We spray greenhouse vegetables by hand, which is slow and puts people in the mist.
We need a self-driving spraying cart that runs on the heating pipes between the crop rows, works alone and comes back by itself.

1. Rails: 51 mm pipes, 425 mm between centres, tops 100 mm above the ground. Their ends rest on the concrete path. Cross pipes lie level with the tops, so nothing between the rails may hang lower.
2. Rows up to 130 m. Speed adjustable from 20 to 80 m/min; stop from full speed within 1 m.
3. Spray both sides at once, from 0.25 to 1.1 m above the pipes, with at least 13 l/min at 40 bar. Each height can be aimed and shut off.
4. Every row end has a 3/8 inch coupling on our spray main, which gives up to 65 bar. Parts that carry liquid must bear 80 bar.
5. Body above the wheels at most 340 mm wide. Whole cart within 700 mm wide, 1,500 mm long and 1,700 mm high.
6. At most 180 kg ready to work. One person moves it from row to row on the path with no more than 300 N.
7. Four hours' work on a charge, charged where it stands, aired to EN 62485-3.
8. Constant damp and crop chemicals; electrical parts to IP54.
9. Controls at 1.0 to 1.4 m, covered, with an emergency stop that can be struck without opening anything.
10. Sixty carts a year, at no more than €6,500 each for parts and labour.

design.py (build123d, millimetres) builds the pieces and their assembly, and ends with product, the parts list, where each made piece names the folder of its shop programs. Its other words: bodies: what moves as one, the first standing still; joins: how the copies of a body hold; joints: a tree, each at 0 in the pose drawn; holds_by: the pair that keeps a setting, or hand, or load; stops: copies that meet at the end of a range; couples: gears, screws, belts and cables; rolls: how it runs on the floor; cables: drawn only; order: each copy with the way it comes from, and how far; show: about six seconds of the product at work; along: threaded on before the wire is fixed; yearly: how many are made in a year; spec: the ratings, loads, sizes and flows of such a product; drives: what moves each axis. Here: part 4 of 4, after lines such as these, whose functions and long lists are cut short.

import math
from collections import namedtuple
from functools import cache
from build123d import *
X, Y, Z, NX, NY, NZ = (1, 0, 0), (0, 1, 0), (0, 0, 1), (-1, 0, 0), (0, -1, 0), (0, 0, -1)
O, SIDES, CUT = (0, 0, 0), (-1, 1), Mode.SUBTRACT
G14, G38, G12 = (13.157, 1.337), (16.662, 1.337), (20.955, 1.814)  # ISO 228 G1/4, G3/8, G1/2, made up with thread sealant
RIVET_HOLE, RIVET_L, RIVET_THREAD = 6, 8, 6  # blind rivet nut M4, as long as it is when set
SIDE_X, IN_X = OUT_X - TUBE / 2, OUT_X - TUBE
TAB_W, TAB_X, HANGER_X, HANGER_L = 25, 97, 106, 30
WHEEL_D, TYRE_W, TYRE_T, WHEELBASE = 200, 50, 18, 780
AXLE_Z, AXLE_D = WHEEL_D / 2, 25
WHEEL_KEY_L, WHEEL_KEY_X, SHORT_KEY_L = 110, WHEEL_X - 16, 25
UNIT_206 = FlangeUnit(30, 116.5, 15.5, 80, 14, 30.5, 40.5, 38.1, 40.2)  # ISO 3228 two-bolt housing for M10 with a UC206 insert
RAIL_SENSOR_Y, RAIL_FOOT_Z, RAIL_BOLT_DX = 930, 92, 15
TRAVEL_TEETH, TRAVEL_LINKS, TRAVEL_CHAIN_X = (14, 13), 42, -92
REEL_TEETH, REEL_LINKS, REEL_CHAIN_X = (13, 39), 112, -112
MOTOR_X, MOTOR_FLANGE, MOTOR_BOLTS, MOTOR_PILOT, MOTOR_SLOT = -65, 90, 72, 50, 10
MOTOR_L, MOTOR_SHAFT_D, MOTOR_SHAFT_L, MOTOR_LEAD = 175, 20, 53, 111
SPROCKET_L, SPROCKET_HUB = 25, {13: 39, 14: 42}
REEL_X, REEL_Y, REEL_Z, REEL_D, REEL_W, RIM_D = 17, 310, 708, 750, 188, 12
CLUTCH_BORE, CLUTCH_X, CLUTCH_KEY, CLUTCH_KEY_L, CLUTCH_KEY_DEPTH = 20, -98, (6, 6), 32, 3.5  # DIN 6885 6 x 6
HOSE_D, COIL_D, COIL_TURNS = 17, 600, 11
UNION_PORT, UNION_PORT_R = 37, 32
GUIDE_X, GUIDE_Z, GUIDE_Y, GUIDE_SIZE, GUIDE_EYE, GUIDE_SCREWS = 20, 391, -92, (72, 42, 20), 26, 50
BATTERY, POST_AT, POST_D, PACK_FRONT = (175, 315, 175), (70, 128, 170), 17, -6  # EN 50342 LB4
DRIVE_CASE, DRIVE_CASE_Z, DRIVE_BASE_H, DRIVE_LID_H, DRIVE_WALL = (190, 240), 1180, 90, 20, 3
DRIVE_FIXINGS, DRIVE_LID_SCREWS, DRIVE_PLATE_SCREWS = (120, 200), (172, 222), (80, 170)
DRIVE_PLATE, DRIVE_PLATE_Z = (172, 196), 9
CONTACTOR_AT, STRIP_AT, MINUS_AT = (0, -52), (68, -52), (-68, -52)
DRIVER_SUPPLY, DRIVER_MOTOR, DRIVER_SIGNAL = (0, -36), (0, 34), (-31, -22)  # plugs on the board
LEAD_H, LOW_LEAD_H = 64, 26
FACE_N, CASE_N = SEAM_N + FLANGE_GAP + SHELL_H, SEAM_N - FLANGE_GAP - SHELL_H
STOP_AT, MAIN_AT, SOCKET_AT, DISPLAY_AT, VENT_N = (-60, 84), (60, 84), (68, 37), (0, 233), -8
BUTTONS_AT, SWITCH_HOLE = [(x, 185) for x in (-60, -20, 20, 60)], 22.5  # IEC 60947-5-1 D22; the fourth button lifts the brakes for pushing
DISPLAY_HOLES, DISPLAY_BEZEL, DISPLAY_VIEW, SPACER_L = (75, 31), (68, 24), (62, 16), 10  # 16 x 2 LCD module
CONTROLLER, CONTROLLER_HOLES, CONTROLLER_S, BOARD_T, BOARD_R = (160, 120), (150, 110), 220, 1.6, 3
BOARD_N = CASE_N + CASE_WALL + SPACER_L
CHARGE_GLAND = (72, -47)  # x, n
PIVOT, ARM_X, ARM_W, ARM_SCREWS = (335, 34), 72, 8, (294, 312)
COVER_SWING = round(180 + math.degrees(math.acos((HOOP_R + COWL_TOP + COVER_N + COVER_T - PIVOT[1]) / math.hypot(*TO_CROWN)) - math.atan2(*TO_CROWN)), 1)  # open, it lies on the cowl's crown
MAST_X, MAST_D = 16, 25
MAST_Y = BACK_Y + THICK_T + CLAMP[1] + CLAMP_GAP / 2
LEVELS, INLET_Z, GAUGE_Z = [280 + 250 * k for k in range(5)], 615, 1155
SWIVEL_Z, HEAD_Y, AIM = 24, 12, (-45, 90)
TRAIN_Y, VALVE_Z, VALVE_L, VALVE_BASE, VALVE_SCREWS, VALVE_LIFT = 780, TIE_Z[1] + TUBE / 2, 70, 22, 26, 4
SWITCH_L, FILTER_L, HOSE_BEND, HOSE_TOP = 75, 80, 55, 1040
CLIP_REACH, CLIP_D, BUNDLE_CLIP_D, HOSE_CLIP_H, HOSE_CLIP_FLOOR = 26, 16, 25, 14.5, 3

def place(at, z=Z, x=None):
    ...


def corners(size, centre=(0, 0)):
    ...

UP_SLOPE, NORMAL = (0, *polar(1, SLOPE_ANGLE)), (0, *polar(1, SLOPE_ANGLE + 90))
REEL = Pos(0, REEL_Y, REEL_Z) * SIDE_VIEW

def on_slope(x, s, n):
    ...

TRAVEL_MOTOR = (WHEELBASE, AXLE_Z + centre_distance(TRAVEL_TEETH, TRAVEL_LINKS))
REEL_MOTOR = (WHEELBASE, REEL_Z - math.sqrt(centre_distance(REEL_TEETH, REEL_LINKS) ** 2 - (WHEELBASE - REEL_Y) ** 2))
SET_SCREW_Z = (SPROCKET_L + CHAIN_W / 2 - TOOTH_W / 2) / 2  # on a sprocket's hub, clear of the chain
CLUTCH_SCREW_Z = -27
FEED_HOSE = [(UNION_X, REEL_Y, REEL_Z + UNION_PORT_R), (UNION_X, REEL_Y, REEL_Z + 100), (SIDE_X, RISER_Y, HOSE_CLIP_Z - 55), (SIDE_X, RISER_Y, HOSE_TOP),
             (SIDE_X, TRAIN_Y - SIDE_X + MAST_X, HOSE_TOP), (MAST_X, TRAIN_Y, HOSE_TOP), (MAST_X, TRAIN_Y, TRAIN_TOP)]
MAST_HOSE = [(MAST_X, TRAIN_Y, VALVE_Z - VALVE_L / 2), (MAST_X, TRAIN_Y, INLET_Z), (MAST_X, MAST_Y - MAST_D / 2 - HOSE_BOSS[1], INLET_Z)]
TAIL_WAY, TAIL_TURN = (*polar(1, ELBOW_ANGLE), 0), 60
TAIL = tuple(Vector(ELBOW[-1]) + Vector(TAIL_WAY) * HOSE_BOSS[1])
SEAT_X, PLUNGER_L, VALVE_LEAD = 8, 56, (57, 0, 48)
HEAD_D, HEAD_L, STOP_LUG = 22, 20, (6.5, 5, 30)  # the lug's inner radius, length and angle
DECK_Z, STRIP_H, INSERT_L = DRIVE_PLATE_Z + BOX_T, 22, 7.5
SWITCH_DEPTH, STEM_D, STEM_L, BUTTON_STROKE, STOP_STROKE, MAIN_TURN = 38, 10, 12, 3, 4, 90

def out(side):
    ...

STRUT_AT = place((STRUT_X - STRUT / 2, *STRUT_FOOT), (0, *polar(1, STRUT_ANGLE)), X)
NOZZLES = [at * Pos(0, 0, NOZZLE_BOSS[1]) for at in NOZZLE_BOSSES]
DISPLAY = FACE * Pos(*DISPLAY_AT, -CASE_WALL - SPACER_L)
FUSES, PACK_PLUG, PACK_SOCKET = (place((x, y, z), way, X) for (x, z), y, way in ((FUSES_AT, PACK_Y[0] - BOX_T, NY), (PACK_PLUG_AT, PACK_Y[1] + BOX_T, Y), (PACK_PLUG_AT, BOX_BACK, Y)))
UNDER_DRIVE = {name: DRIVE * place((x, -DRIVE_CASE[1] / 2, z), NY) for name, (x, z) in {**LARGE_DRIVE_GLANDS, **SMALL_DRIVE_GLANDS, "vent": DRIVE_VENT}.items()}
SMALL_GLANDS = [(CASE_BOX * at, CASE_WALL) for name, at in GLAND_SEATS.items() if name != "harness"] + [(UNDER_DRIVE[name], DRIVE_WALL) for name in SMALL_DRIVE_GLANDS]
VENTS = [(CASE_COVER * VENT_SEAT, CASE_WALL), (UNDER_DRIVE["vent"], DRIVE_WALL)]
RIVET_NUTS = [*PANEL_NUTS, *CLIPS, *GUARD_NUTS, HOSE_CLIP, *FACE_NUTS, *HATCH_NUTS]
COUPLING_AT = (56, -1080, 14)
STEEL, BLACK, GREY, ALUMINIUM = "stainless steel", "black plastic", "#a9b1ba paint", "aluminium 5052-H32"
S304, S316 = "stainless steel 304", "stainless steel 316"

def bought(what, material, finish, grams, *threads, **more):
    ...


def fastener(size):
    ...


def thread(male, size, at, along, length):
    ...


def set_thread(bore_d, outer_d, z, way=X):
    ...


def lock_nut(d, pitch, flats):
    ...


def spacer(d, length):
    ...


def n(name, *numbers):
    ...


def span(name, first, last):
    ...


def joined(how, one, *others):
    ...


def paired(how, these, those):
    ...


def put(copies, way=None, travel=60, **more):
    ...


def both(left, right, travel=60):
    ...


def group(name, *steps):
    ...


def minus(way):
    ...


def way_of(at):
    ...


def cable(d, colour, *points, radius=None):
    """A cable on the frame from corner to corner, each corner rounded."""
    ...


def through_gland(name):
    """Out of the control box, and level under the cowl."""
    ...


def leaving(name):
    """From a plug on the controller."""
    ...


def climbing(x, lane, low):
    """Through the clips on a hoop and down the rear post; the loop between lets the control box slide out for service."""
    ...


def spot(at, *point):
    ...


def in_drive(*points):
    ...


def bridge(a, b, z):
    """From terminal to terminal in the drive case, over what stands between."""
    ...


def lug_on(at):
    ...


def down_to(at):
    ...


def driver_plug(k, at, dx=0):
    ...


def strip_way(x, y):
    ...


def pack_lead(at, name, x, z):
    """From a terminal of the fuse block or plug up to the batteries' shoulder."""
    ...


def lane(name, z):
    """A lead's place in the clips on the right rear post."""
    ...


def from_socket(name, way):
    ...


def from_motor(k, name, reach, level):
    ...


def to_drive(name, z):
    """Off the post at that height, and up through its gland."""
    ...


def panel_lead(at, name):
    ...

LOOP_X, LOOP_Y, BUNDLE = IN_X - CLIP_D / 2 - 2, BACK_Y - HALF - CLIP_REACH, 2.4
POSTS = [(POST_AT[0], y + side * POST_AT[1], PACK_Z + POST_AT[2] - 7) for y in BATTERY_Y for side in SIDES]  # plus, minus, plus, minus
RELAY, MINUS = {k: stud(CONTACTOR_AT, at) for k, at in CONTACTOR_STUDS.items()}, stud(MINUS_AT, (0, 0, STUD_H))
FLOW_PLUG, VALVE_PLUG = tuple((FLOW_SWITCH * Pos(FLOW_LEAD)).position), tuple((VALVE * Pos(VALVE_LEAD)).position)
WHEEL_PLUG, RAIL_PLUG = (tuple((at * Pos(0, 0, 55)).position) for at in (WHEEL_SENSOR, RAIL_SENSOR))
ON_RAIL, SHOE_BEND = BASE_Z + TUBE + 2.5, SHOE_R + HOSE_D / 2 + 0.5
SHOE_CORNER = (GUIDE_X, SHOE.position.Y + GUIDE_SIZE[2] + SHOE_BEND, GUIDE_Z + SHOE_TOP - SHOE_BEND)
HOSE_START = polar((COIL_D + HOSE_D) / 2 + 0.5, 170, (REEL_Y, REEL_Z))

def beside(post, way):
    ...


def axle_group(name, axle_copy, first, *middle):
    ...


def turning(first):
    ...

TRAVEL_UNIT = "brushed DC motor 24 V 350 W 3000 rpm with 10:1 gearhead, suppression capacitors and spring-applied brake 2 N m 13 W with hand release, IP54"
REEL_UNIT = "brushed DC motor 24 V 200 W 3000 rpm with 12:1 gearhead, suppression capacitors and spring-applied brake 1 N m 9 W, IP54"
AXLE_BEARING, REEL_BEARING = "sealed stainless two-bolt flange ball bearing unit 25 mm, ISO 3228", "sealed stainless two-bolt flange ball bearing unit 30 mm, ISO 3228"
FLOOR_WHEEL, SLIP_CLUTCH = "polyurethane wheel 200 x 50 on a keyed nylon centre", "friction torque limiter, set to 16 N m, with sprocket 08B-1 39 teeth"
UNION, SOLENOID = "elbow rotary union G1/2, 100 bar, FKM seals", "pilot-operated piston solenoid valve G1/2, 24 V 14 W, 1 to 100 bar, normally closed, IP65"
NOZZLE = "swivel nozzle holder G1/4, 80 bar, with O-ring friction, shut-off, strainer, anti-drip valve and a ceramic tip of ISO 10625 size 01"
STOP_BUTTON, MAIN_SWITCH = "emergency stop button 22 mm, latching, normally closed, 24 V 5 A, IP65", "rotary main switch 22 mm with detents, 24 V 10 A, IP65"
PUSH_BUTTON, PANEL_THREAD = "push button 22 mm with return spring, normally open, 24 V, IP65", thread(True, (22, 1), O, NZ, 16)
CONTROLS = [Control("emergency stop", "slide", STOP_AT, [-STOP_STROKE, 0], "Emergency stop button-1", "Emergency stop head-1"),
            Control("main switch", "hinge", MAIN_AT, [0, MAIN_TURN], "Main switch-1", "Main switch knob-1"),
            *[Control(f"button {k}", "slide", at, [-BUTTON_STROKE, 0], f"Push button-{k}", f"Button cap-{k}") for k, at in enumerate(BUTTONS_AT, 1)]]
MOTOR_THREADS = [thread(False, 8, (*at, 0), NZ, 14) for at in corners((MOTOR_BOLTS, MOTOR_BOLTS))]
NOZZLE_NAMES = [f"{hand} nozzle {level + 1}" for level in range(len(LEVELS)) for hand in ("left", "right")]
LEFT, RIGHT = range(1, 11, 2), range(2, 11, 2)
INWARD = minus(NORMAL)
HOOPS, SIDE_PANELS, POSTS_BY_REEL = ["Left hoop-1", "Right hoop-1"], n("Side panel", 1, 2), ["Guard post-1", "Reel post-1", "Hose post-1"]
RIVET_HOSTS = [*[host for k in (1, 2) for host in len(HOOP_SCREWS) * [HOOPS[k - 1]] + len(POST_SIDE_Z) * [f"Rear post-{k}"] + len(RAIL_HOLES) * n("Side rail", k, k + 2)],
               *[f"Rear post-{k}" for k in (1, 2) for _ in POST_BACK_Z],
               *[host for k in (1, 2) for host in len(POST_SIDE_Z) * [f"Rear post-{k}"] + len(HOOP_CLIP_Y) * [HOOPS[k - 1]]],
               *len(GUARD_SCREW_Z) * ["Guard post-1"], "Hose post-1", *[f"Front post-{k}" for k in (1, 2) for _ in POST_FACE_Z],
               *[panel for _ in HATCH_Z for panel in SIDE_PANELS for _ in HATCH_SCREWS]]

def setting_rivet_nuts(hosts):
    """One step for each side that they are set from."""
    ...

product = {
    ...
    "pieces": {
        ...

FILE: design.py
        "Reel bearing ring": bought(REEL_BEARING, "stainless steel 420", STEEL, 170, set_thread(UNIT_206.bore, UNIT_206.ring_d, UNIT_206.height - 4.5, Y)),
        "Wheel key": bought(f"parallel key DIN 6885 A 8x7x{WHEEL_KEY_L}", S316, STEEL, 48),
        "Sprocket key": bought(f"parallel key DIN 6885 A 8x7x{SHORT_KEY_L}", S316, STEEL, 10),
        "Clutch key": bought(f"parallel key DIN 6885 A 6x6x{CLUTCH_KEY_L}", S316, STEEL, 9),
        "Wheel centre": bought(FLOOR_WHEEL, "PA6", "#d5d9de plastic", 750),
        "Tyre": bought(FLOOR_WHEEL, "TPU", "#a3323c plastic", 600),
        "Wheel sensor": bought("inductive proximity sensor M12, 24 V PNP, 4 mm", "brass C360", "nickel", 30, thread(True, (12, 1), O, Z, 49)),
        "Rail sensor": bought("inductive proximity sensor M18, 24 V PNP, 12 mm", "brass C360", "nickel", 60, thread(True, (18, 1), O, Z, 49)),
        "Wheel sensor nut": lock_nut(12, 1, 17),
        "Rail sensor nut": lock_nut(18, 1, 24),
        "Travel motor": bought(TRAVEL_UNIT, "aluminium A380", "black paint", 6200, *MOTOR_THREADS),
        "Travel motor shaft": bought(TRAVEL_UNIT, "stainless steel 420", STEEL, 240),
        "Reel motor": bought(REEL_UNIT, "aluminium A380", "black paint", 4650, *MOTOR_THREADS),
        "Reel motor shaft": bought(REEL_UNIT, "stainless steel 420", STEEL, 240),
        "Travel pinion": bought("sprocket 08B-1 14 teeth, bore 20 with keyway", S304, STEEL, 250, set_thread(MOTOR_SHAFT_D, SPROCKET_HUB[14], -SET_SCREW_Z)),
        "Axle sprocket": bought("sprocket 08B-1 13 teeth, bore 25 with keyway", S304, STEEL, 170, set_thread(AXLE_D, SPROCKET_HUB[13], SET_SCREW_Z)),
        "Reel pinion": bought("sprocket 08B-1 13 teeth, bore 20 with keyway", S304, STEEL, 205, set_thread(MOTOR_SHAFT_D, SPROCKET_HUB[13], SET_SCREW_Z)),
        "Travel chain": bought(f"roller chain 08B-1, {TRAVEL_LINKS} links", S304, STEEL, 370),
        "Reel chain": bought(f"roller chain 08B-1, {REEL_LINKS} links", S304, STEEL, 990),
        "Slip clutch": bought(SLIP_CLUTCH, S304, STEEL, 550, set_thread(CLUTCH_BORE, 34, CLUTCH_SCREW_Z)),
        "Clutch sprocket": bought(SLIP_CLUTCH, S304, STEEL, 980),
        "Wound hose": bought("spray hose 10 x 17, 80 bar, 150 m, filled, with crimped G3/8 end", "rubber NBR", "black rubber", 42000, thread(True, G38, TAIL, minus(TAIL_WAY), 12)),
        "Hose coupling": bought("hose quick coupling 3/8 inch, 80 bar", S316, STEEL, 150),
        "Feed hose": bought("pressure hose 10 x 17, 80 bar, with crimped G1/2 swivel ends", "rubber NBR", "black rubber", 380, thread(True, G12, FEED_HOSE[0], NZ, 12), thread(True, G12, FEED_HOSE[-1], NZ, 12)),
        "Mast hose": bought("pressure hose 10 x 17, 80 bar, with crimped G1/2 and G3/8 swivel ends", "rubber NBR", "black rubber", 190, thread(True, G12, MAST_HOSE[0], Z, 12), thread(True, G38, MAST_HOSE[-1], Y, 12)),
        "Union rotor": bought(UNION, S316, STEEL, 80, thread(True, G12, O, NZ, 13)),
        "Union body": bought(UNION, S316, STEEL, 270, thread(False, G12, (0, UNION_PORT_R, UNION_PORT), NY, 14)),
        "Line filter": bought("Y pressure filter G1/2, 80 mesh, 100 bar", "brass CW617N", "brass", 420, thread(True, G12, O, NZ, 12), thread(False, G12, (0, 0, FILTER_L), NZ, 14)),
        "Flow switch": bought("reed flow switch G1/2, 24 V, 100 bar", "brass CW617N", "brass", 380, thread(True, G12, O, NZ, 12), thread(False, G12, (0, 0, SWITCH_L), NZ, 14)),
        "Solenoid valve": bought(SOLENOID, S316, STEEL, 1150, *[thread(False, G12, (0, 0, side * VALVE_L / 2), (0, 0, -side), 14) for side in SIDES], *[thread(False, 5, (-VALVE_BASE, side * VALVE_SCREWS / 2, 0), X, 10) for side in SIDES]),
        "Valve plunger": bought(SOLENOID, "stainless steel 430", STEEL, 90),
        "Nozzle body": bought(NOZZLE, "brass CW617N", "brass", 95, thread(True, G14, O, NZ, 9)),
        "Nozzle head": bought(NOZZLE, "brass CW617N", "brass", 70),
        "Pressure gauge": bought("pressure gauge 63 mm, 0 to 100 bar, G1/4 at the back", S316, STEEL, 210, thread(True, G14, O, NZ, 9)),
        "Star knob": bought("star knob 40 with stainless stud M6x50", "PA6-GF30", BLACK, 30, thread(True, 6, O, NZ, 50)),
        "Rubber buffer": bought("rubber buffer 30 x 15 with stud M6", "rubber EPDM", "dark grey rubber", 22, thread(True, 6, O, NZ, 10)),
        "Battery": bought("sealed lithium iron phosphate battery 12.8 V 80 Ah with built-in protection, 80 A, for two in series, 315 x 175 x 175, IP65", "PP", "dark grey plastic", 11000),
        "Battery strap": bought("webbing strap 25 mm with cam buckle", "webbing", "blue fabric", 90, flexible=True),
        "Contactor": bought("DC contactor 24 V coil 6 W, 80 A", "PBT-GF30 V0", BLACK, 300),
        "Terminal strip": bought("terminal strip, 12 ways, 10 A", "PA6 V0", "grey plastic", 40),
        "Minus post": bought("insulated terminal post M6, 80 A", "PA6 V0", BLACK, 40),
        "Fuse block": bought("fuse block with sealed clip-on cover, IP67: fuses 40 A, 15 A and 5 A", "PBT-GF30 V0", BLACK, 130),
        "Battery plug": bought("self-aligning drawer connector, 2 x 50 A and 2 x 15 A, IP65 when mated: touch-proof plug", "PBT-GF30 V0", "grey plastic", 90),
        "Battery socket": bought("self-aligning drawer connector, 2 x 50 A and 2 x 15 A, IP65 when mated: socket", "PBT-GF30 V0", "grey plastic", 80),
        "Drive case": bought("polycarbonate enclosure 190 x 240 x 110, IP66, with brass inserts and gland holes: base", "PC V0", "light grey plastic", 520,
                             *[thread(False, 5, (*at, 0), Z, INSERT_L) for at in corners(DRIVE_FIXINGS)], *[thread(False, 4, (*at, DRIVE_PLATE_Z), NZ, INSERT_L) for at in corners(DRIVE_PLATE_SCREWS)],
                             *[thread(False, 4, (*at, DRIVE_BASE_H), NZ, 2 * INSERT_L) for at in corners(DRIVE_LID_SCREWS)]),
        "Drive case lid": bought("polycarbonate enclosure 190 x 240 x 110, IP66: lid with foamed-in gasket", "PC V0", "light grey plastic", 230),
        "Emergency stop button": bought(STOP_BUTTON, "PA6 V0", "grey plastic", 32, PANEL_THREAD),
        "Emergency stop head": bought(STOP_BUTTON, "PA6 V0", "red plastic", 13),
        "Main switch": bought(MAIN_SWITCH, "PA6 V0", "grey plastic", 30, PANEL_THREAD),
        "Main switch knob": bought(MAIN_SWITCH, "PA6 V0", "grey plastic", 5),
        "Push button": bought(PUSH_BUTTON, "PA6 V0", "white plastic", 22, PANEL_THREAD),
        "Button cap": bought(PUSH_BUTTON, "PA6 V0", "white plastic", 3),
        "Charging socket": bought("charging socket 16 mm with cap, two poles, 24 V 15 A", "PA6 V0", "dark grey plastic", 20, thread(True, (16, 1.5), O, NZ, 16)),
        "Display": bought("LCD display module 16 x 2, I2C, 5 V", "FR4", "#9aa59c plastic", 35),
        "Vent plug": bought("pressure vent plug M12", "PA6", BLACK, 4, thread(True, (12, 1.5), O, NZ, 8)),
        "Large gland": {"bought": "GLAND M16", "finish": "grey plastic"},
        "Small gland": {"bought": "GLAND M12", "finish": "grey plastic"},
        "Large gland nut": lock_nut(16, 1.5, 19),
        "Small gland nut": lock_nut(12, 1.5, 15),
        "Switch nut": lock_nut(22, 1, 25),
        "Cable clip": bought(f"nylon P-clip {CLIP_D} mm", "PA6", BLACK, 2),
        "Bundle clip": bought(f"nylon P-clip {BUNDLE_CLIP_D} mm", "PA6", BLACK, 3),
        "Thumb screw": bought("flat knurled thumb screw DIN 653 M4x10", S304, STEEL, 6, thread(True, 4, O, NZ, 10)),
        "Gasket stop": bought("nylon spacer ring 4.3 x 7 x 2", "PA6", "white plastic", 0.1),
        "Hose clip": bought("snap-in clip for 17 mm hose", "PA6", BLACK, 3),
        "Rivet nut": bought("blind rivet nut M4, knurled, small sunk head, grip 0.5 to 3", S304, STEEL, 1, thread(False, 4, (0, 0, RIVET_THREAD - RIVET_L), NZ, RIVET_THREAD)),
        "Clamp washer": bought("large washer ISO 7093 M6, 18 x 1.6", S304, STEEL, 3),
        "Sealing washer": {"bought": "NYLON M3"},
        "Magnet": {"bought": "MAGNET 8x3"},
        "Hinge pin": bought("clevis pin 4 x 25 with groove for DIN 6799 3.2", S304, STEEL, 3),
        "Hanger": spacer(4, HANGER_L),
        "Board spacer": spacer(3, SPACER_L),
        **{name: fastener(size) for name, size in {
            "Wheel bolt, thread lock": "ISO4017 M10x25", "Bearing bolt": "ISO4017 M10x35", "Bearing nut": "ISO7040 M10", "Motor bolt, thread lock": "ISO4017 M8x20", "Washer": "ISO7089 M8",
            "Frame bolt, thread lock": "ISO4017 M8x40", "Frame nut": "ISO7040 M8", "Hub set screw, thread lock": "ISO4026 M6x8", "Bearing set screw, thread lock": "ISO4026 M6x6", "Disc set screw, thread lock": "ISO4026 M4x4",
            "Flange screw, thread lock": "ISO10642 M6x16", "Spigot screw, thread lock": "ISO7380 M6x12", "Bracket screw, thread lock": "ISO7380 M6x12",
            "Clamp screw": "ISO7380 M6x50", "Guide screw": "ISO7380 M5x50", "Guide nut": "ISO7040 M5",
            "Valve screw, thread lock": "ISO7380 M5x12", "Panel screw, thread lock": "ISO7380 M4x10", "Clip screw, thread lock": "ISO7380 M4x10", "Guard screw, thread lock": "ISO7380 M4x10",
            "Sheet screw, thread lock": "ISO7380 M4x8", "Box screw": "ISO7380 M4x8", "Spring screw, thread lock": "ISO7380 M4x8",
            "Case screw, nylon patch": "ISO7380 M4x16", "Case nut": "ISO10511 M4", "Board screw": "ISO7380 M3x6", "Spacer screw": "ISO7380 M3x8", "Hinge screw": "TAPPING 2.9x13", "Tapping screw": "TAPPING 2.9x9.5", "Pad screw": "TAPPING 2.9x6.5", "Clinch nut": "CLINCH M4",
            "Hatch screw": "ISO7380 M4x10", "Post screw": "ISO7380 M4x8", "Plate screw": "ISO7380 M4x8", "Drive case screw": "ISO7380 M5x10", "Drive lid screw": "ISO7380 M4x30", "Stud": "STUD M4x12", "Stud nut": "ISO10511 M4",
            "Standoff": "STANDOFF M3x8", "Hinge clip": "DIN6799 3.2"}.items()},
    },
    "bodies": {
        "frame": [],  # with the hose coupling, which in use stays at the pump while the robot drives off
        "idler axle": ["Idler axle-1", "Pulse disc-1", "Disc hub-1", "Disc set screw, thread lock-1", *turning(1)],
        "drive axle": ["Drive axle-1", "Axle sprocket-1", "Sprocket key-1", "Hub set screw, thread lock-1", *turning(3)],
        "travel motor": ["Travel motor shaft-1", "Travel pinion-1", "Hub set screw, thread lock-2"],
        "reel motor": ["Reel motor shaft-1", "Reel pinion-1", "Hub set screw, thread lock-3"],
        # the clutch's sprocket turns with the reel here; above 16 N m it slips between its linings
        "reel": ["Reel shaft-1", "Reel elbow-1", "Reel core-1", "Hose boss-1", "Wound hose-1", "Union rotor-1", "Slip clutch-1", "Clutch sprocket-1", "Clutch key-1", "Hub set screw, thread lock-4", *n("Bearing set screw, thread lock", 5, 6),
                 *[copy for name in ("Reel hub", "Reel flange", "Flange rim", "Reel bearing ring") for copy in n(name, 1, 2)], *span("Tie bar", 1, 6), *span("Flange screw, thread lock", 1, 12)],
        "lid": ["Clear lid-1", "Lid catch-1", "Magnet-2", *n("Hinge arm", 1, 2), *span("Tapping screw", 1, 6)],
        "plunger": ["Valve plunger-1"],
        **{control.joint: [control.moving] for control in CONTROLS},
        **{name: [f"Nozzle head-{k + 1}"] for k, name in enumerate(NOZZLE_NAMES)},
    },
    "joins": [  # all welds are TIG
        *[weld for k in (1, 2) for weld in (
            *joined("weld", f"Front post-{k}", *n("Side rail", k, k + 2), "Front bar-1", "Sill plate-1"),
            *joined("weld", f"Rear post-{k}", *n("Side rail", k, k + 2), *span("Cross tube", 1, 4), *n("Case bar", 1, 2), "Top rung-1", "Sensor bar-1"),
            *joined("weld", f"Side rail-{k}", *n("Axle plate", k, k + 2), "Box bearer-1"))],
        *joined("weld", "Strut-1", "Front post-1", "Side rail-3", "Guard post-1", "Guide bar-1", *n("Strut sleeve", 1, 2)),
        *paired("weld", span("Post sleeve", 1, 6), [*n("Reel post", 1, 1), *n("Hose post", 1, 1), *n("Rear post", 1, 2)]),
        *paired("weld", span("Threaded bush", 1, 4), 2 * ["Box bearer-1"] + 2 * ["Sensor bar-1"]),
        *joined("weld", "Guide bar-1", "Front post-2", "Guide lug-1"),
        *paired("weld", [*POSTS_BY_REEL, *n("Box boss", 1, 2)], n("Side rail", 3, 4, 4, 1, 2)),
        *joined("weld", "Centre post-1", "Cross tube-4", "Top rung-1"),
        *joined("weld", "Motor plate-1", "Box bearer-1", *n("Cross tube", 1, 2)),
        *paired("weld", ["Valve plate-1", "Sensor lug-1", *n("Clamp plate", 1, 2)], ["Cross tube-3", "Axle plate-1", *n("Cross tube", 2, 4)]),
        *[weld for k, hoop_copy in enumerate(HOOPS, 1) for weld in joined("weld", hoop_copy, "Handle-1", f"Hoop spigot-{k}", f"Hoop plug-{k}", *n("Cowl tab", 2 * k - 1, 2 * k), *n("Cowl bar", 1, 2), "Hinge bar-1")],
        *joined("weld", "Reel shaft-1", *n("Reel hub", 1, 2)),
        *joined("weld", "Reel elbow-1", "Reel shaft-1", "Hose boss-1"),
        *[weld for copy in (*n("Reel hub", 1, 2), "Reel core-1") for weld in joined("weld", copy, *span("Tie bar", 1, 6))],
        *paired("weld", n("Reel flange", 1, 2), n("Flange rim", 1, 2)),
        *joined("weld", "Mast-1", "Inlet boss-1", "Drain boss-1", *span("Nozzle boss", 1, 11)),
        *joined("weld", "Mast plug-1", "Mast-1", "Mast top-1"),
        *joined("press", "Mast top-1", "Mast cap-1"),
        *paired("overmould", span("Roller tread", 1, 4), span("Roller core", 1, 4)),
        *paired("weld", ["Pulse disc-1", "Box wall-1"], ["Disc hub-1", "Battery tray-1"]),
        *paired("press", span("Tube cap", 1, 5), ["Top rung-1", "Top rung-1", *POSTS_BY_REEL]),
        *paired("crimp", span("Rivet nut", 1, len(RIVET_NUTS)), RIVET_HOSTS),  # pulled up with a rivet-nut tool
        *joined("press", "Strut-1", *n("Strut cap", 1, 2)),
        *joined("press", "Sensor bar-1", *n("Bar cap", 1, 2)),
        *joined("press", "Mounting plate-1", *span("Clinch nut", 1, 6), *span("Standoff", 1, 8)),
        *joined("press", "Battery tray-1", *n("Clinch nut", 9, 10, 17, 18)),
        *joined("press", "Box wall-1", *n("Clinch nut", 7, 8, 11, 12)),
        *joined("press", "Box door-1", *span("Clinch nut", 13, 16)),
        *joined("press", "Battery sled-1", *span("Stud", 1, 4)),
        *paired("snap", n("Hinge clip", 1, 2), n("Hinge pin", 1, 2)),
        *paired("glue", [*n("Magnet", 1, 2), "Display window-1"], ["Cowl-1", "Lid catch-1", "Control cover-1"]),
        *joined("tie", "Battery strap-1", "Battery sled-1", *n("Battery", 1, 2)),  # drawn tight by its cam buckle
    ],
    "joints": [
        {"name": "drive axle", "type": "hinge", "on": "frame", "moves": "drive axle", "at": [0, WHEELBASE, AXLE_Z], "axis": NX},
        {"name": "idler axle", "type": "hinge", "on": "frame", "moves": "idler axle", "at": [0, 0, AXLE_Z], "axis": NX},
        {"name": "reel", "type": "hinge", "on": "frame", "moves": "reel", "at": [REEL_X, REEL_Y, REEL_Z], "axis": X},
        {"name": "travel motor", "type": "hinge", "on": "frame", "moves": "travel motor", "at": [MOTOR_X, *TRAVEL_MOTOR], "axis": NX},
        {"name": "reel motor", "type": "hinge", "on": "frame", "moves": "reel motor", "at": [MOTOR_X, *REEL_MOTOR], "axis": X},
        {"name": "lid", "type": "hinge", "on": "frame", "moves": "lid", "at": on_slope(0, *PIVOT), "axis": NX, "range": [0, COVER_SWING], "holds_by": "hand"},  # its weight and two magnets keep it shut, its weight alone open
        {"name": "valve", "type": "slide", "on": "frame", "moves": "plunger", "at": [MAST_X + SEAT_X, TRAIN_Y, VALVE_Z], "axis": X, "range": [0, VALVE_LIFT]},
        *[{"name": control.joint, "type": control.type, "on": "frame", "moves": control.joint, "at": on_slope(*control.at, FACE_N), "axis": NORMAL, "range": control.travel,
           "holds_by": [control.fixed, control.moving]} for control in CONTROLS],  # the stop latches and the switch has detents; the push buttons spring back
        *[{"name": name, "type": "hinge", "on": "frame", "moves": name, "at": list((at * Pos(0, HEAD_Y + HEAD_L / 2, SWIVEL_Z)).position), "axis": Y, "range": list(AIM),
           "holds_by": [f"Nozzle body-{k + 1}", f"Nozzle head-{k + 1}"]} for k, (name, at) in enumerate(zip(NOZZLE_NAMES, NOZZLES))],
    ],
    "stops": [
        *[{"joint": "lid", "at": at, "between": ["Clear lid-1", "Cowl-1"]} for at in (0, COVER_SWING)],
        *[{"joint": "valve", "at": at, "between": ["Valve plunger-1", "Solenoid valve-1"]} for at in (0, VALVE_LIFT)],
        *[{"joint": control.joint, "at": at, "between": [control.moving, control.fixed]} for control in CONTROLS for at in control.travel],
        *[{"joint": name, "at": at, "between": [f"Nozzle head-{k + 1}", f"Nozzle body-{k + 1}"]} for k, name in enumerate(NOZZLE_NAMES) for at in AIM],
    ],
    "couples": [
        {"follows": "travel motor", "drive": "drive axle", "between": ["Travel pinion-1", "Axle sprocket-1"], "belt": "Travel chain-1"},
        {"follows": "reel motor", "drive": "reel", "between": ["Reel pinion-1", "Clutch sprocket-1"], "belt": "Reel chain-1"},
    ],
    # It rolls on its tyres only on the path, pushed or creeping; in the row its rollers run on the greenhouse's pipes
    "rolls": {"along": Y, "wheels": [["drive axle", "Tyre-3", "Tyre-4"], ["idler axle", "Tyre-1", "Tyre-2"]], "driven_by": "drive axle"},
    "drives": [
        # The controller counts the wheel's pulses from where the rail sensor first saw pipe, and creeps at 20 m/min over the last 3 m either way, from which it stops in 50 mm
        {"joint": "drive axle", "by": ["Travel motor-1", "Travel motor shaft-1"], "rated": 9, "peak": 15, "speed": 1920, "brake": True},
        # The reel is run by its torque, which is the motor's current: a light pull against the hose outward, 70 N homeward. The clutch slips at 16 N m, and so stops the braked reel in 0.7 m of hose
        {"joint": "reel", "by": ["Reel motor-1", "Reel motor shaft-1"], "rated": 16, "peak": 16, "speed": 500, "brake": True},
        {"joint": "valve", "by": ["Solenoid valve-1", "Valve plunger-1"], "rated": 30, "peak": 40, "speed": 40},  # the coil lifts only the pilot: 11 N at 100 bar
    ],
    # Source: two 80 Ah batteries in series; their three fuses lie behind the door, and the sled's plug parts all four poles.
    # 24 V power, 40 A fuse, 6 mm2: contactor, travel driver (18 A, 30 A peak) and reel driver (11 A), minus post. Each motor has a lead of 4 x 2.5 mm2: two cores from its driver, two from the terminal strip to its brake.
    # 24 V logic, 5 A fuse, terminal strip, harness, controller, main switch, and back by the strip to the minus post: 5 V converter (0.5 A) for controller and display; flow switch, wheel and rail sensors on their own leads.
    # 24 V stop rail, behind the normally closed stop button: one output of the controller for the contactor's coil (0.25 A) and one for both brakes (0.9 A), each on its own core of the harness, and one for the valve (0.6 A).
    #   So the stop button, the main switch or a blown logic fuse cuts the drives, sets both brakes and shuts the valve.
    #   Button 4 lifts both brakes with the contactor open, until it is pressed again, the wheel sensor has been still for 10 s or the stop is struck.
    # Charging, 10 A: socket, a lead of 2 x 1.5 mm2, the sled's plug, 15 A fuse, batteries.
    # Each driver's own enable, its two inputs and its current signal run in the harness (12 x 0.75 mm2) and a five-core lead.
    "cables": [
        # the paid-out end of the wound hose, which runs through the guide as the reel turns
        cable(HOSE_D, "black", (GUIDE_X + 12, *HOSE_START), (GUIDE_X + 8, -3, REEL_Z), SHOE_CORNER, (GUIDE_X, -125, GUIDE_Z), (COUPLING_AT[0] - 8, -820, COUPLING_AT[2]), COUPLING_AT, radius=SHOE_BEND),
        # on the sled
        cable(6, "red", *pack_lead(FUSES, "main", POST_AT[0], POSTS[0][2]), beside(POSTS[0], -1)),
        cable(6, "red", beside(POSTS[1], 1), beside(POSTS[2], -1)),
        cable(6, "black", *pack_lead(PACK_PLUG, "main", POST_AT[0], POSTS[3][2]), beside(POSTS[3], 1)),
        *[cable(d, "red", *pack_lead(FUSES, name, POST_AT[0] + 14, z), *pack_lead(PACK_PLUG, name, POST_AT[0] + 14, z)[::-1]) for name, d, z in (("drives", 6, 279), ("logic", 4, 286), ("charge", 4, 292))],
        # up the right rear post
        cable(6, "red", *from_socket("plus", "drives"), *to_drive("plus", 860), lug_on(RELAY["in"])),
        cable(6, "black", *from_socket("minus", "main"), *to_drive("minus", 880), lug_on(MINUS)),
        cable(4, "red", *from_socket("logic", "logic"), *to_drive("logic", 920), *in_drive((STRIP_AT[0], STRIP_AT[1] - 24, LOW_LEAD_H))),
        cable(9, "black", *from_motor(0, "travel", 49, 365), *to_drive("travel", 860), *down_to(driver_plug(0, DRIVER_MOTOR))),
        cable(9, "black", *from_motor(1, "reel", 42, 520), *to_drive("reel", 860), *down_to(driver_plug(1, DRIVER_MOTOR))),
        # in the drive case
        *[cable(6, "red", lug_on(RELAY["out"]), *down_to(driver_plug(k, DRIVER_SUPPLY, -3.75))) for k in (0, 1)],
        cable(6, "black", *bridge(MINUS, driver_plug(0, DRIVER_SUPPLY, 3.75), 92)),
        cable(6, "black", lug_on(MINUS), *down_to(driver_plug(1, DRIVER_SUPPLY, 3.75))),
        cable(4, "black", *bridge(strip_way(-6, -4), (MINUS[0] + 5, *MINUS[1:]), 84)),
        cable(3.5, "blue", *bridge(strip_way(-6, 11), RELAY["coil"], 76)),
        *[cable(4, "grey", *bridge(strip_way(x, 19), driver_plug(k, DRIVER_SIGNAL), z)) for k, x, z in ((0, 6, 55), (1, -6, 78))],
        # from the control box
        cable(9, "grey", *leaving("harness"), *climbing(lane("harness", 0)[0], 0, 955), spot(UNDER_DRIVE["harness"], 0, 0, 105), *down_to(strip_way(0, -15))),
        cable(6, "red", on_slope(*SOCKET_AT, FACE_N - SWITCH_DEPTH), on_slope(*SOCKET_AT, CHARGE_GLAND[1]), *through_gland("charge"),
              *climbing(lane("charge", 0)[0], 0, 0)[:-1], *from_socket("charge", "charge")[::-1]),
        cable(4.5, "black", *leaving("valve"), *climbing(-LOOP_X + BUNDLE, BUNDLE, 850), (VALVE_PLUG[0], 840, 850), (*VALVE_PLUG[:2], 850), VALVE_PLUG),
        cable(4.5, "black", *leaving("flow"), *climbing(-LOOP_X + BUNDLE, -BUNDLE, 885), (*FLOW_PLUG[:2], 885), FLOW_PLUG),
        cable(4.5, "black", *leaving("wheel"), *climbing(-LOOP_X - BUNDLE, -BUNDLE, 220), (-SIDE_X, 790, ON_RAIL), (-SIDE_X, 310, ON_RAIL), (-LOOP_X, 250, ON_RAIL), (WHEEL_PLUG[0], 170, AXLE_Z), WHEEL_PLUG),
        cable(4.5, "black", *leaving("rail"), *climbing(-LOOP_X - BUNDLE, BUNDLE, 122), (-LOOP_X - BUNDLE, 900, 122), (-165, RAIL_SENSOR_Y, 155), (*RAIL_PLUG[:2], 155), RAIL_PLUG),
        *[cable(3.5, "grey", on_slope(*at, FACE_N - SWITCH_DEPTH), on_slope(*at, BOARD_N + BOARD_T + 2)) for at in BUTTONS_AT],
        cable(4, "grey", tuple((DISPLAY * Pos(0, 0, -10)).position), on_slope(*DISPLAY_AT, BOARD_N + BOARD_T + 2)),
        *[cable(4, "red", *panel_lead(at, name)) for at, name in ((STOP_AT, "stop"), (MAIN_AT, "main"))],
    ],
    "order": [
        # the frame, welded in a jig
        put("Side rail-1"), put("Side rail-2", X), put("Box bearer-1", Z), put(span("Axle plate", 1, 4), NZ), put("Sensor lug-1", Y),
        put(n("Front post", 1, 2), NY), put(n("Rear post", 1, 2), Y), *both("Side rail-3", "Side rail-4"), put([*span("Cross tube", 1, 4), *n("Case bar", 1, 2)], Y),
        put("Centre post-1", Y), put("Top rung-1", Z), put(["Sensor bar-1", *n("Clamp plate", 1, 2)], Y), put(["Front bar-1", "Sill plate-1"], NY, 80),
        put("Motor plate-1", X, 30), put("Valve plate-1", NY), put(POSTS_BY_REEL, Z), put("Box boss-1", X, 20), put("Box boss-2", NX, 20), put("Strut-1", X), put("Guide bar-1", NY), put("Guide lug-1", NZ, 30),
        put(n("Strut sleeve", 1, 2), NX, 40), put([*n("Post sleeve", 1, 2), *n("Threaded bush", 1, 2)], NY, 40), put([*span("Post sleeve", 3, 6), *n("Threaded bush", 3, 4)], Y, 40),
        *both(["Tube cap-1", "Bar cap-1"], ["Tube cap-2", "Bar cap-2"]), put(span("Tube cap", 3, 5), Z), put("Strut cap-1", minus(way_of(STRUT_AT))), put("Strut cap-2", way_of(STRUT_AT)),
        *setting_rivet_nuts(set(RIVET_HOSTS) - {*HOOPS, *SIDE_PANELS}), put(span("Post screw", 1, 4), NY, 20),
        # axles and wheels
        axle_group("idler", "Idler axle-1", 1, group("pulse wheel", put("Disc hub-1"), put("Pulse disc-1", NX)), put("@pulse wheel", NX, 240), put("Disc set screw, thread lock-1", Y, 20)),
        axle_group("driven", "Drive axle-1", 3, put("Sprocket key-1", Z), put("Axle sprocket-1", NX, 240), put("Hub set screw, thread lock-1", Y, 30)),
        put("@idler", NZ, 100), put("@driven", NZ, 100), *both(n("Bearing bolt", 1, 2, 5, 6), n("Bearing bolt", 3, 4, 7, 8)), put(n("Bearing nut", 1, 2, 5, 6), X, 18), put(n("Bearing nut", 3, 4, 7, 8), NX, 18),
        *both(n("Axle spacer", 1, 3), n("Axle spacer", 2, 4), 180), put(span("Wheel key", 1, 4), Z, 20),
        *[group(f"roller {k}", put(f"Roller core-{k}"), put(f"Roller tread-{k}", out(-1 if k % 2 else 1), 90)) for k in (1, 2, 3, 4)],
        *[put(f"@roller {k}", out(-1 if k % 2 else 1), 180) for k in (1, 2, 3, 4)], *both(n("Guide cone", 1, 3), n("Guide cone", 2, 4), 90),
        *[put([f"Wheel centre-{k}", f"Tyre-{k}"], out(-1 if k % 2 else 1), 70) for k in (1, 2, 3, 4)],
        *both(n("End washer", 1, 3), n("End washer", 2, 4)), *both(n("Wheel bolt, thread lock", 1, 3), n("Wheel bolt, thread lock", 2, 4)),
        put("Wheel sensor nut-1", Z, 40), put("Wheel sensor-1", Y), put("Wheel sensor nut-2", Y),
        group("rail sensor", put("Sensor bracket-1"), put("Rail sensor-1", Z), put("Rail sensor nut-1", NZ), put("Rail sensor nut-2", Z)),
        put("@rail sensor", Y), put(n("Bracket screw, thread lock", 3, 4), Y),
        # gearmotors
        put(["Travel motor-1", "Travel motor shaft-1"], X, 280), put(["Reel motor-1", "Reel motor shaft-1"], X, 280), put(span("Washer", 1, 8), NX), put(span("Motor bolt, thread lock", 1, 8), NX),
        put(["Travel pinion-1", "Reel pinion-1"], NX), put(n("Hub set screw, thread lock", 2, 3), Y, 25), put("Travel chain-1", in_place="opened"),
        put("Travel guard-1", NZ, 140), put(n("Sheet screw, thread lock", 5, 6), X, 20),
        # battery box
        group("battery box", put("Battery tray-1"), put("Box wall-1", Z, 200), put(n("Clinch nut", 17, 18), NZ, 20), put(n("Clinch nut", 9, 10), X, 20), put(n("Clinch nut", 11, 12), NX, 20),
              put(n("Clinch nut", 7, 8), NY, 20), put("Battery socket-1", Y), put(n("Box screw", 7, 8), Y)),
        put(span("Rubber buffer", 1, 3), Z, 30), put("@battery box", path=[[0, 0, 90], [260, 0, 0]]), put(n("Bracket screw, thread lock", 1, 2), NY),
        put("Bracket screw, thread lock-5", X, 20), put("Bracket screw, thread lock-6", NX, 20),
        put("Box lid-1", Z), *both(n("Box screw", 9, 10), n("Box screw", 11, 12), 20),
        # reel
        *[group(f"flange {k}", put(f"Reel flange-{k}"), put(f"Flange rim-{k}", X)) for k in (1, 2)],
        group("left bearing", put("Left carrier-1"), put(["Reel bearing housing-1", "Reel bearing ring-1"], X), put(n("Bearing bolt", 9, 10), NX), put(n("Bearing nut", 9, 10), X)),
        group("right bearing", put("Right carrier-1"), put(["Reel bearing housing-2", "Reel bearing ring-2"], NX), put(n("Bearing bolt", 11, 12), X), put(n("Bearing nut", 11, 12), NX)),
        group("reel", put("Reel shaft-1"), put("Reel elbow-1", Y), put("Hose boss-1", (0, *TAIL_WAY[:2])), *both("Reel hub-1", "Reel hub-2", 130), put(span("Tie bar", 1, 6), X, 200), put("Reel core-1", X, 240),
              put("@flange 1", NX, 90), put(span("Flange screw, thread lock", 1, 6), NX), put("@left bearing", NX, 120), put("@right bearing", X, 90),
              put("Bearing set screw, thread lock-5", path=[[0, 0, 60], [-120, 0, 0]]), put("Bearing set screw, thread lock-6", path=[[0, 0, -60], [120, 0, 0]]),
              put("@flange 2", X), put(span("Flange screw, thread lock", 7, 12), X), put(["Union rotor-1", "Union body-1"], X)),
        put("@reel", Z, 1200), put(n("Washer", 9, 10), NX), put(n("Frame bolt, thread lock", 1, 2), NX), put(n("Frame bolt, thread lock", 3, 4), NY), put(n("Frame bolt, thread lock", 5, 6), Y), put(n("Frame nut", 1, 2), Y, 20), put(n("Frame nut", 3, 4), NY, 20),
        group("drag", put("Drag spring-1"), put("Drag pad-1", X), put(n("Pad screw", 1, 2), NX)), put("@drag", NX, 25), put(n("Spring screw, thread lock", 1, 2), NX),
        put("Clutch key-1", Z, 20), put(["Slip clutch-1", "Clutch sprocket-1"], NX), put("Hub set screw, thread lock-4", Y, 30), put("Reel chain-1", in_place="opened"),
        put("Reel guard-1", NX, 80), put(span("Guard screw, thread lock", 1, 3), NY, 20),
        # plumbing
        group("valve train", put(["Solenoid valve-1", "Valve plunger-1"]), put("Flow switch-1", Z), put("Line filter-1", Z)), put("@valve train", X, 180), put(n("Valve screw, thread lock", 1, 2), NX),
        put("Hose clip-1", NY, 30), put("Clip screw, thread lock-11", NY, 30), put("Feed hose-1", in_place="threaded"),  # bent into place and snapped into its clip
        put("Hose guide-1", NY), put("Hose shoe-1", Y, 30), put(n("Guide screw", 1, 2), NY), put(n("Guide nut", 1, 2), Y, 15), put("Wound hose-1", in_place="wound"),
        put("Hose coupling-1", NY),  # crimped on once the hose is through the guide
        # drive case
        group("mounting plate", put("Mounting plate-1"), put([*span("Clinch nut", 1, 6), *span("Standoff", 1, 8)], Y, 20)),

        group("drive case", put("Drive case-1"), put([*span("Large gland", 1, 3), *span("Small gland", 6, 8), "Vent plug-2"], NZ), put([*span("Large gland nut", 1, 3), *n("Small gland nut", 6, 7, 8, 10)], Z, 15),
              put("@mounting plate", NY, 100), put(span("Plate screw", 1, 4), NY, 100), put(["Contactor-1", "Terminal strip-1", "Minus post-1", *n("Driver board", 1, 2)], NY, 100),
              put([*span("Box screw", 1, 6), *span("Board screw", 1, 8)], NY, 100)),
        put("@drive case", NY, 120), put(span("Drive case screw", 1, 4), Y), put("Drive case lid-1", NY), put(span("Drive lid screw", 1, 4), NY),
        # hood and controls
        group("hood frame", put("Handle-1"), put(HOOPS, Y), put(n("Hoop spigot", 1, 2), NZ), put(n("Hoop plug", 1, 2), Y), put(n("Cowl bar", 1, 2), Z), put([*span("Cowl tab", 1, 4), "Hinge bar-1"], NORMAL),
              *setting_rivet_nuts(HOOPS), put(n("Cable clip", 4, 5), X, 20), put(n("Cable clip", 8, 9), NX, 20), put(n("Clip screw, thread lock", 4, 5), X, 20), put(n("Clip screw, thread lock", 9, 10), NX, 20)),
        group("panel", put("Control cover-1"), put(["Display window-1", *span("Board spacer", 5, 8)], INWARD), put(span("Sealing washer", 5, 8), NORMAL), put([*span("Spacer screw", 5, 8), "Charging socket-1"], NORMAL),
              *[put([control.fixed, control.moving], NORMAL) for control in CONTROLS],
              put([*span("Switch nut", 1, 6), "Large gland nut-5", "Display-1"], INWARD), put(span("Board screw", 13, 16), INWARD), put("Vent plug-1", way_of(VENTS[0][0])), put("Small gland nut-9", minus(way_of(VENTS[0][0])), 8)),
        group("controls", put("Control box-1"), put(span("Board spacer", 1, 4), NORMAL), put(span("Sealing washer", 1, 4), INWARD), put(span("Spacer screw", 1, 4), INWARD),
              put(["Large gland-4", *span("Small gland", 1, 5)], way_of(SMALL_GLANDS[0][0])), put(["Large gland nut-4", *span("Small gland nut", 1, 5)], minus(way_of(SMALL_GLANDS[0][0])), 20),
              put("Controller board-1", NORMAL), put(span("Board screw", 9, 12), NORMAL), put("Case gasket-1", NORMAL), put(span("Gasket stop", 1, 12), NORMAL),
              put("@panel", NORMAL), put(span("Case screw, nylon patch", 9, 16), NORMAL), put(span("Case nut", 1, 8), INWARD)),
        group("hood", put("@hood frame"), put("Cowl-1", Z), put(span("Sheet screw, thread lock", 1, 4), Z), put([*n("Hinge block", 1, 2), "Magnet-1", "Sheet screw, thread lock-7"], NORMAL), put(span("Hinge screw", 1, 4), INWARD),
              put(span("Hanger", 1, 4), INWARD), put(span("Case screw, nylon patch", 1, 4), NORMAL), put("@controls", INWARD, 120), put(span("Case screw, nylon patch", 5, 8), INWARD)),
        put(n("Post collar", 1, 2), Z), put("@hood", Z, 600), put(n("Frame bolt, thread lock", 7, 8), Y), put(n("Spigot screw, thread lock", 1, 2), Y, 20),
        group("clear lid", put("Clear lid-1"), put(n("Hinge arm", 1, 2), INWARD), put(span("Tapping screw", 1, 4), NORMAL), put("Lid catch-1", INWARD), put(n("Tapping screw", 5, 6), NX), put("Magnet-2", INWARD)),
        put("@clear lid", NORMAL), *both("Hinge pin-1", "Hinge pin-2", 27), put(n("Hinge clip", 1, 2), UP_SLOPE, 15),
        *[put(copies, path=[[20 * way, 0, 0], [0, 80, 0]]) for way, copies in ((1, span("Cable clip", 1, 3)), (1, span("Clip screw, thread lock", 1, 3)),
                                                                               (-1, [*n("Cable clip", 6, 7), "Bundle clip-1"]), (-1, span("Clip screw, thread lock", 6, 8)))],
        # the batteries are wired on their sled and go in last, as they do in service
        group("battery pack", put("Battery sled-1"), put(n("Stud", 1, 2), Y, 20), put(n("Stud", 3, 4), NY, 20), put("Fuse block-1", NY), put("Battery plug-1", Y), put(n("Stud nut", 1, 2), NY), put(n("Stud nut", 3, 4), Y),
              put("Battery-1", Z, 180), put("Battery-2", Z, 180), put("Battery strap-1", in_place="tied")),
        put("@battery pack", NY, 800), put(n("Box screw", 17, 18), path=[[0, 0, 15], [0, -100, 0]]),
        group("door", put("Box door-1"), put(n("Clinch nut", 13, 14), X, 20), put(n("Clinch nut", 15, 16), NX, 20)), put("@door", NY, 80), *both(n("Box screw", 13, 14), n("Box screw", 15, 16), 20),
        # mast and panels
        put("Rear panel-1", Y), put(span("Panel screw, thread lock", 33, 40), Y),
        group("mast", put("Mast-1"), put("Drain boss-1", NZ), put("Mast plug-1", Z), put("Mast top-1", Z), *both(n("Nozzle boss", *LEFT), n("Nozzle boss", *RIGHT)), put("Nozzle boss-11", Y), put("Inlet boss-1", NY),
              put("Drain plug-1", NZ), put("Mast cap-1", Z),
              *[put([f"Nozzle body-{k}", f"Nozzle head-{k}"], out(-1 if k % 2 else 1)) for k in range(1, 11)], put("Pressure gauge-1", Y)),
        put(n("Mast clamp", 1, 2), Y), put("@mast", Y), put(n("Mast clamp", 3, 4), Y), put(span("Clamp washer", 1, 4), Y), put([*span("Clamp screw", 1, 3), "Star knob-1"], Y),
        put("Mast hose-1", in_place="threaded"),  # fed through the rear panel and screwed on at both ends
        put("Side panel-1", path=[[-2, 0, 0], [0, 0, 70], [-60, 0, 0]]), put("Side panel-2", path=[[2, 0, 0], [0, 0, 70], [60, 0, 0]]), *both(span("Panel screw, thread lock", 1, 16), span("Panel screw, thread lock", 17, 32), 20),
        *setting_rivet_nuts(SIDE_PANELS), *both(n("Hatch", 1, 3), n("Hatch", 2, 4), 20), *both([*span("Hatch screw", 1, 4), *span("Thumb screw", 1, 4)], [*span("Hatch screw", 5, 8), *span("Thumb screw", 5, 8)], 20),
    ],
    "show": [
        {"move": {"lid": 120}, "seconds": 0.6},
        {"move": {"button 1": -BUTTON_STROKE}, "seconds": 0.2},  # start
        {"move": {"lid": 0, "button 1": 0, **{name: 25 if k % 2 else -25 for k, name in enumerate(NOZZLE_NAMES)}}, "seconds": 0.8},
        {"move": {"drive axle": 540, "reel": 175}, "seconds": 2, "steady": True},  # out dry, the hose paying out
        {"move": {"valve": VALVE_LIFT}, "seconds": 0.3},
        {"move": {"drive axle": 0, "reel": 0}, "seconds": 2, "steady": True},  # back spraying, the reel winding in
        {"move": {"valve": 0, **{name: 0 for name in NOZZLE_NAMES}}, "seconds": 0.5},
    ],
    "spec": {
        "grams": 180000,
        "volts": 24, "watts": 300, "run_hours": 4, "use": "vehicle, wet",
        "ip": 54,  # control box, drive case, fuses, plug and motors; the box round the sealed batteries is aired
        # ten 01 tips pass 14.6 l/min at 40 bar and the hose takes 17 bar, so the fixed pump's regulator stands at 57 bar; shutting the valve surges to 70
        "loads": [{"in": "Mast-1", "bar": 80}, {"in": "Reel shaft-1", "bar": 80}, {"in": "Reel elbow-1", "bar": 80}, {"on": "Handle-1", "newtons": 300, "way": Y}],
        "flows": [{"of": "water", "bar": 40, "in": spot(REEL * place(TAIL, TAIL_WAY, Z), 0, 0, 20), "out": [MAST_X, MAST_Y, LEVELS[-1]], "open": {"valve": VALVE_LIFT}, "shut": {"valve": 0}, "bore": 6}],
    },
}
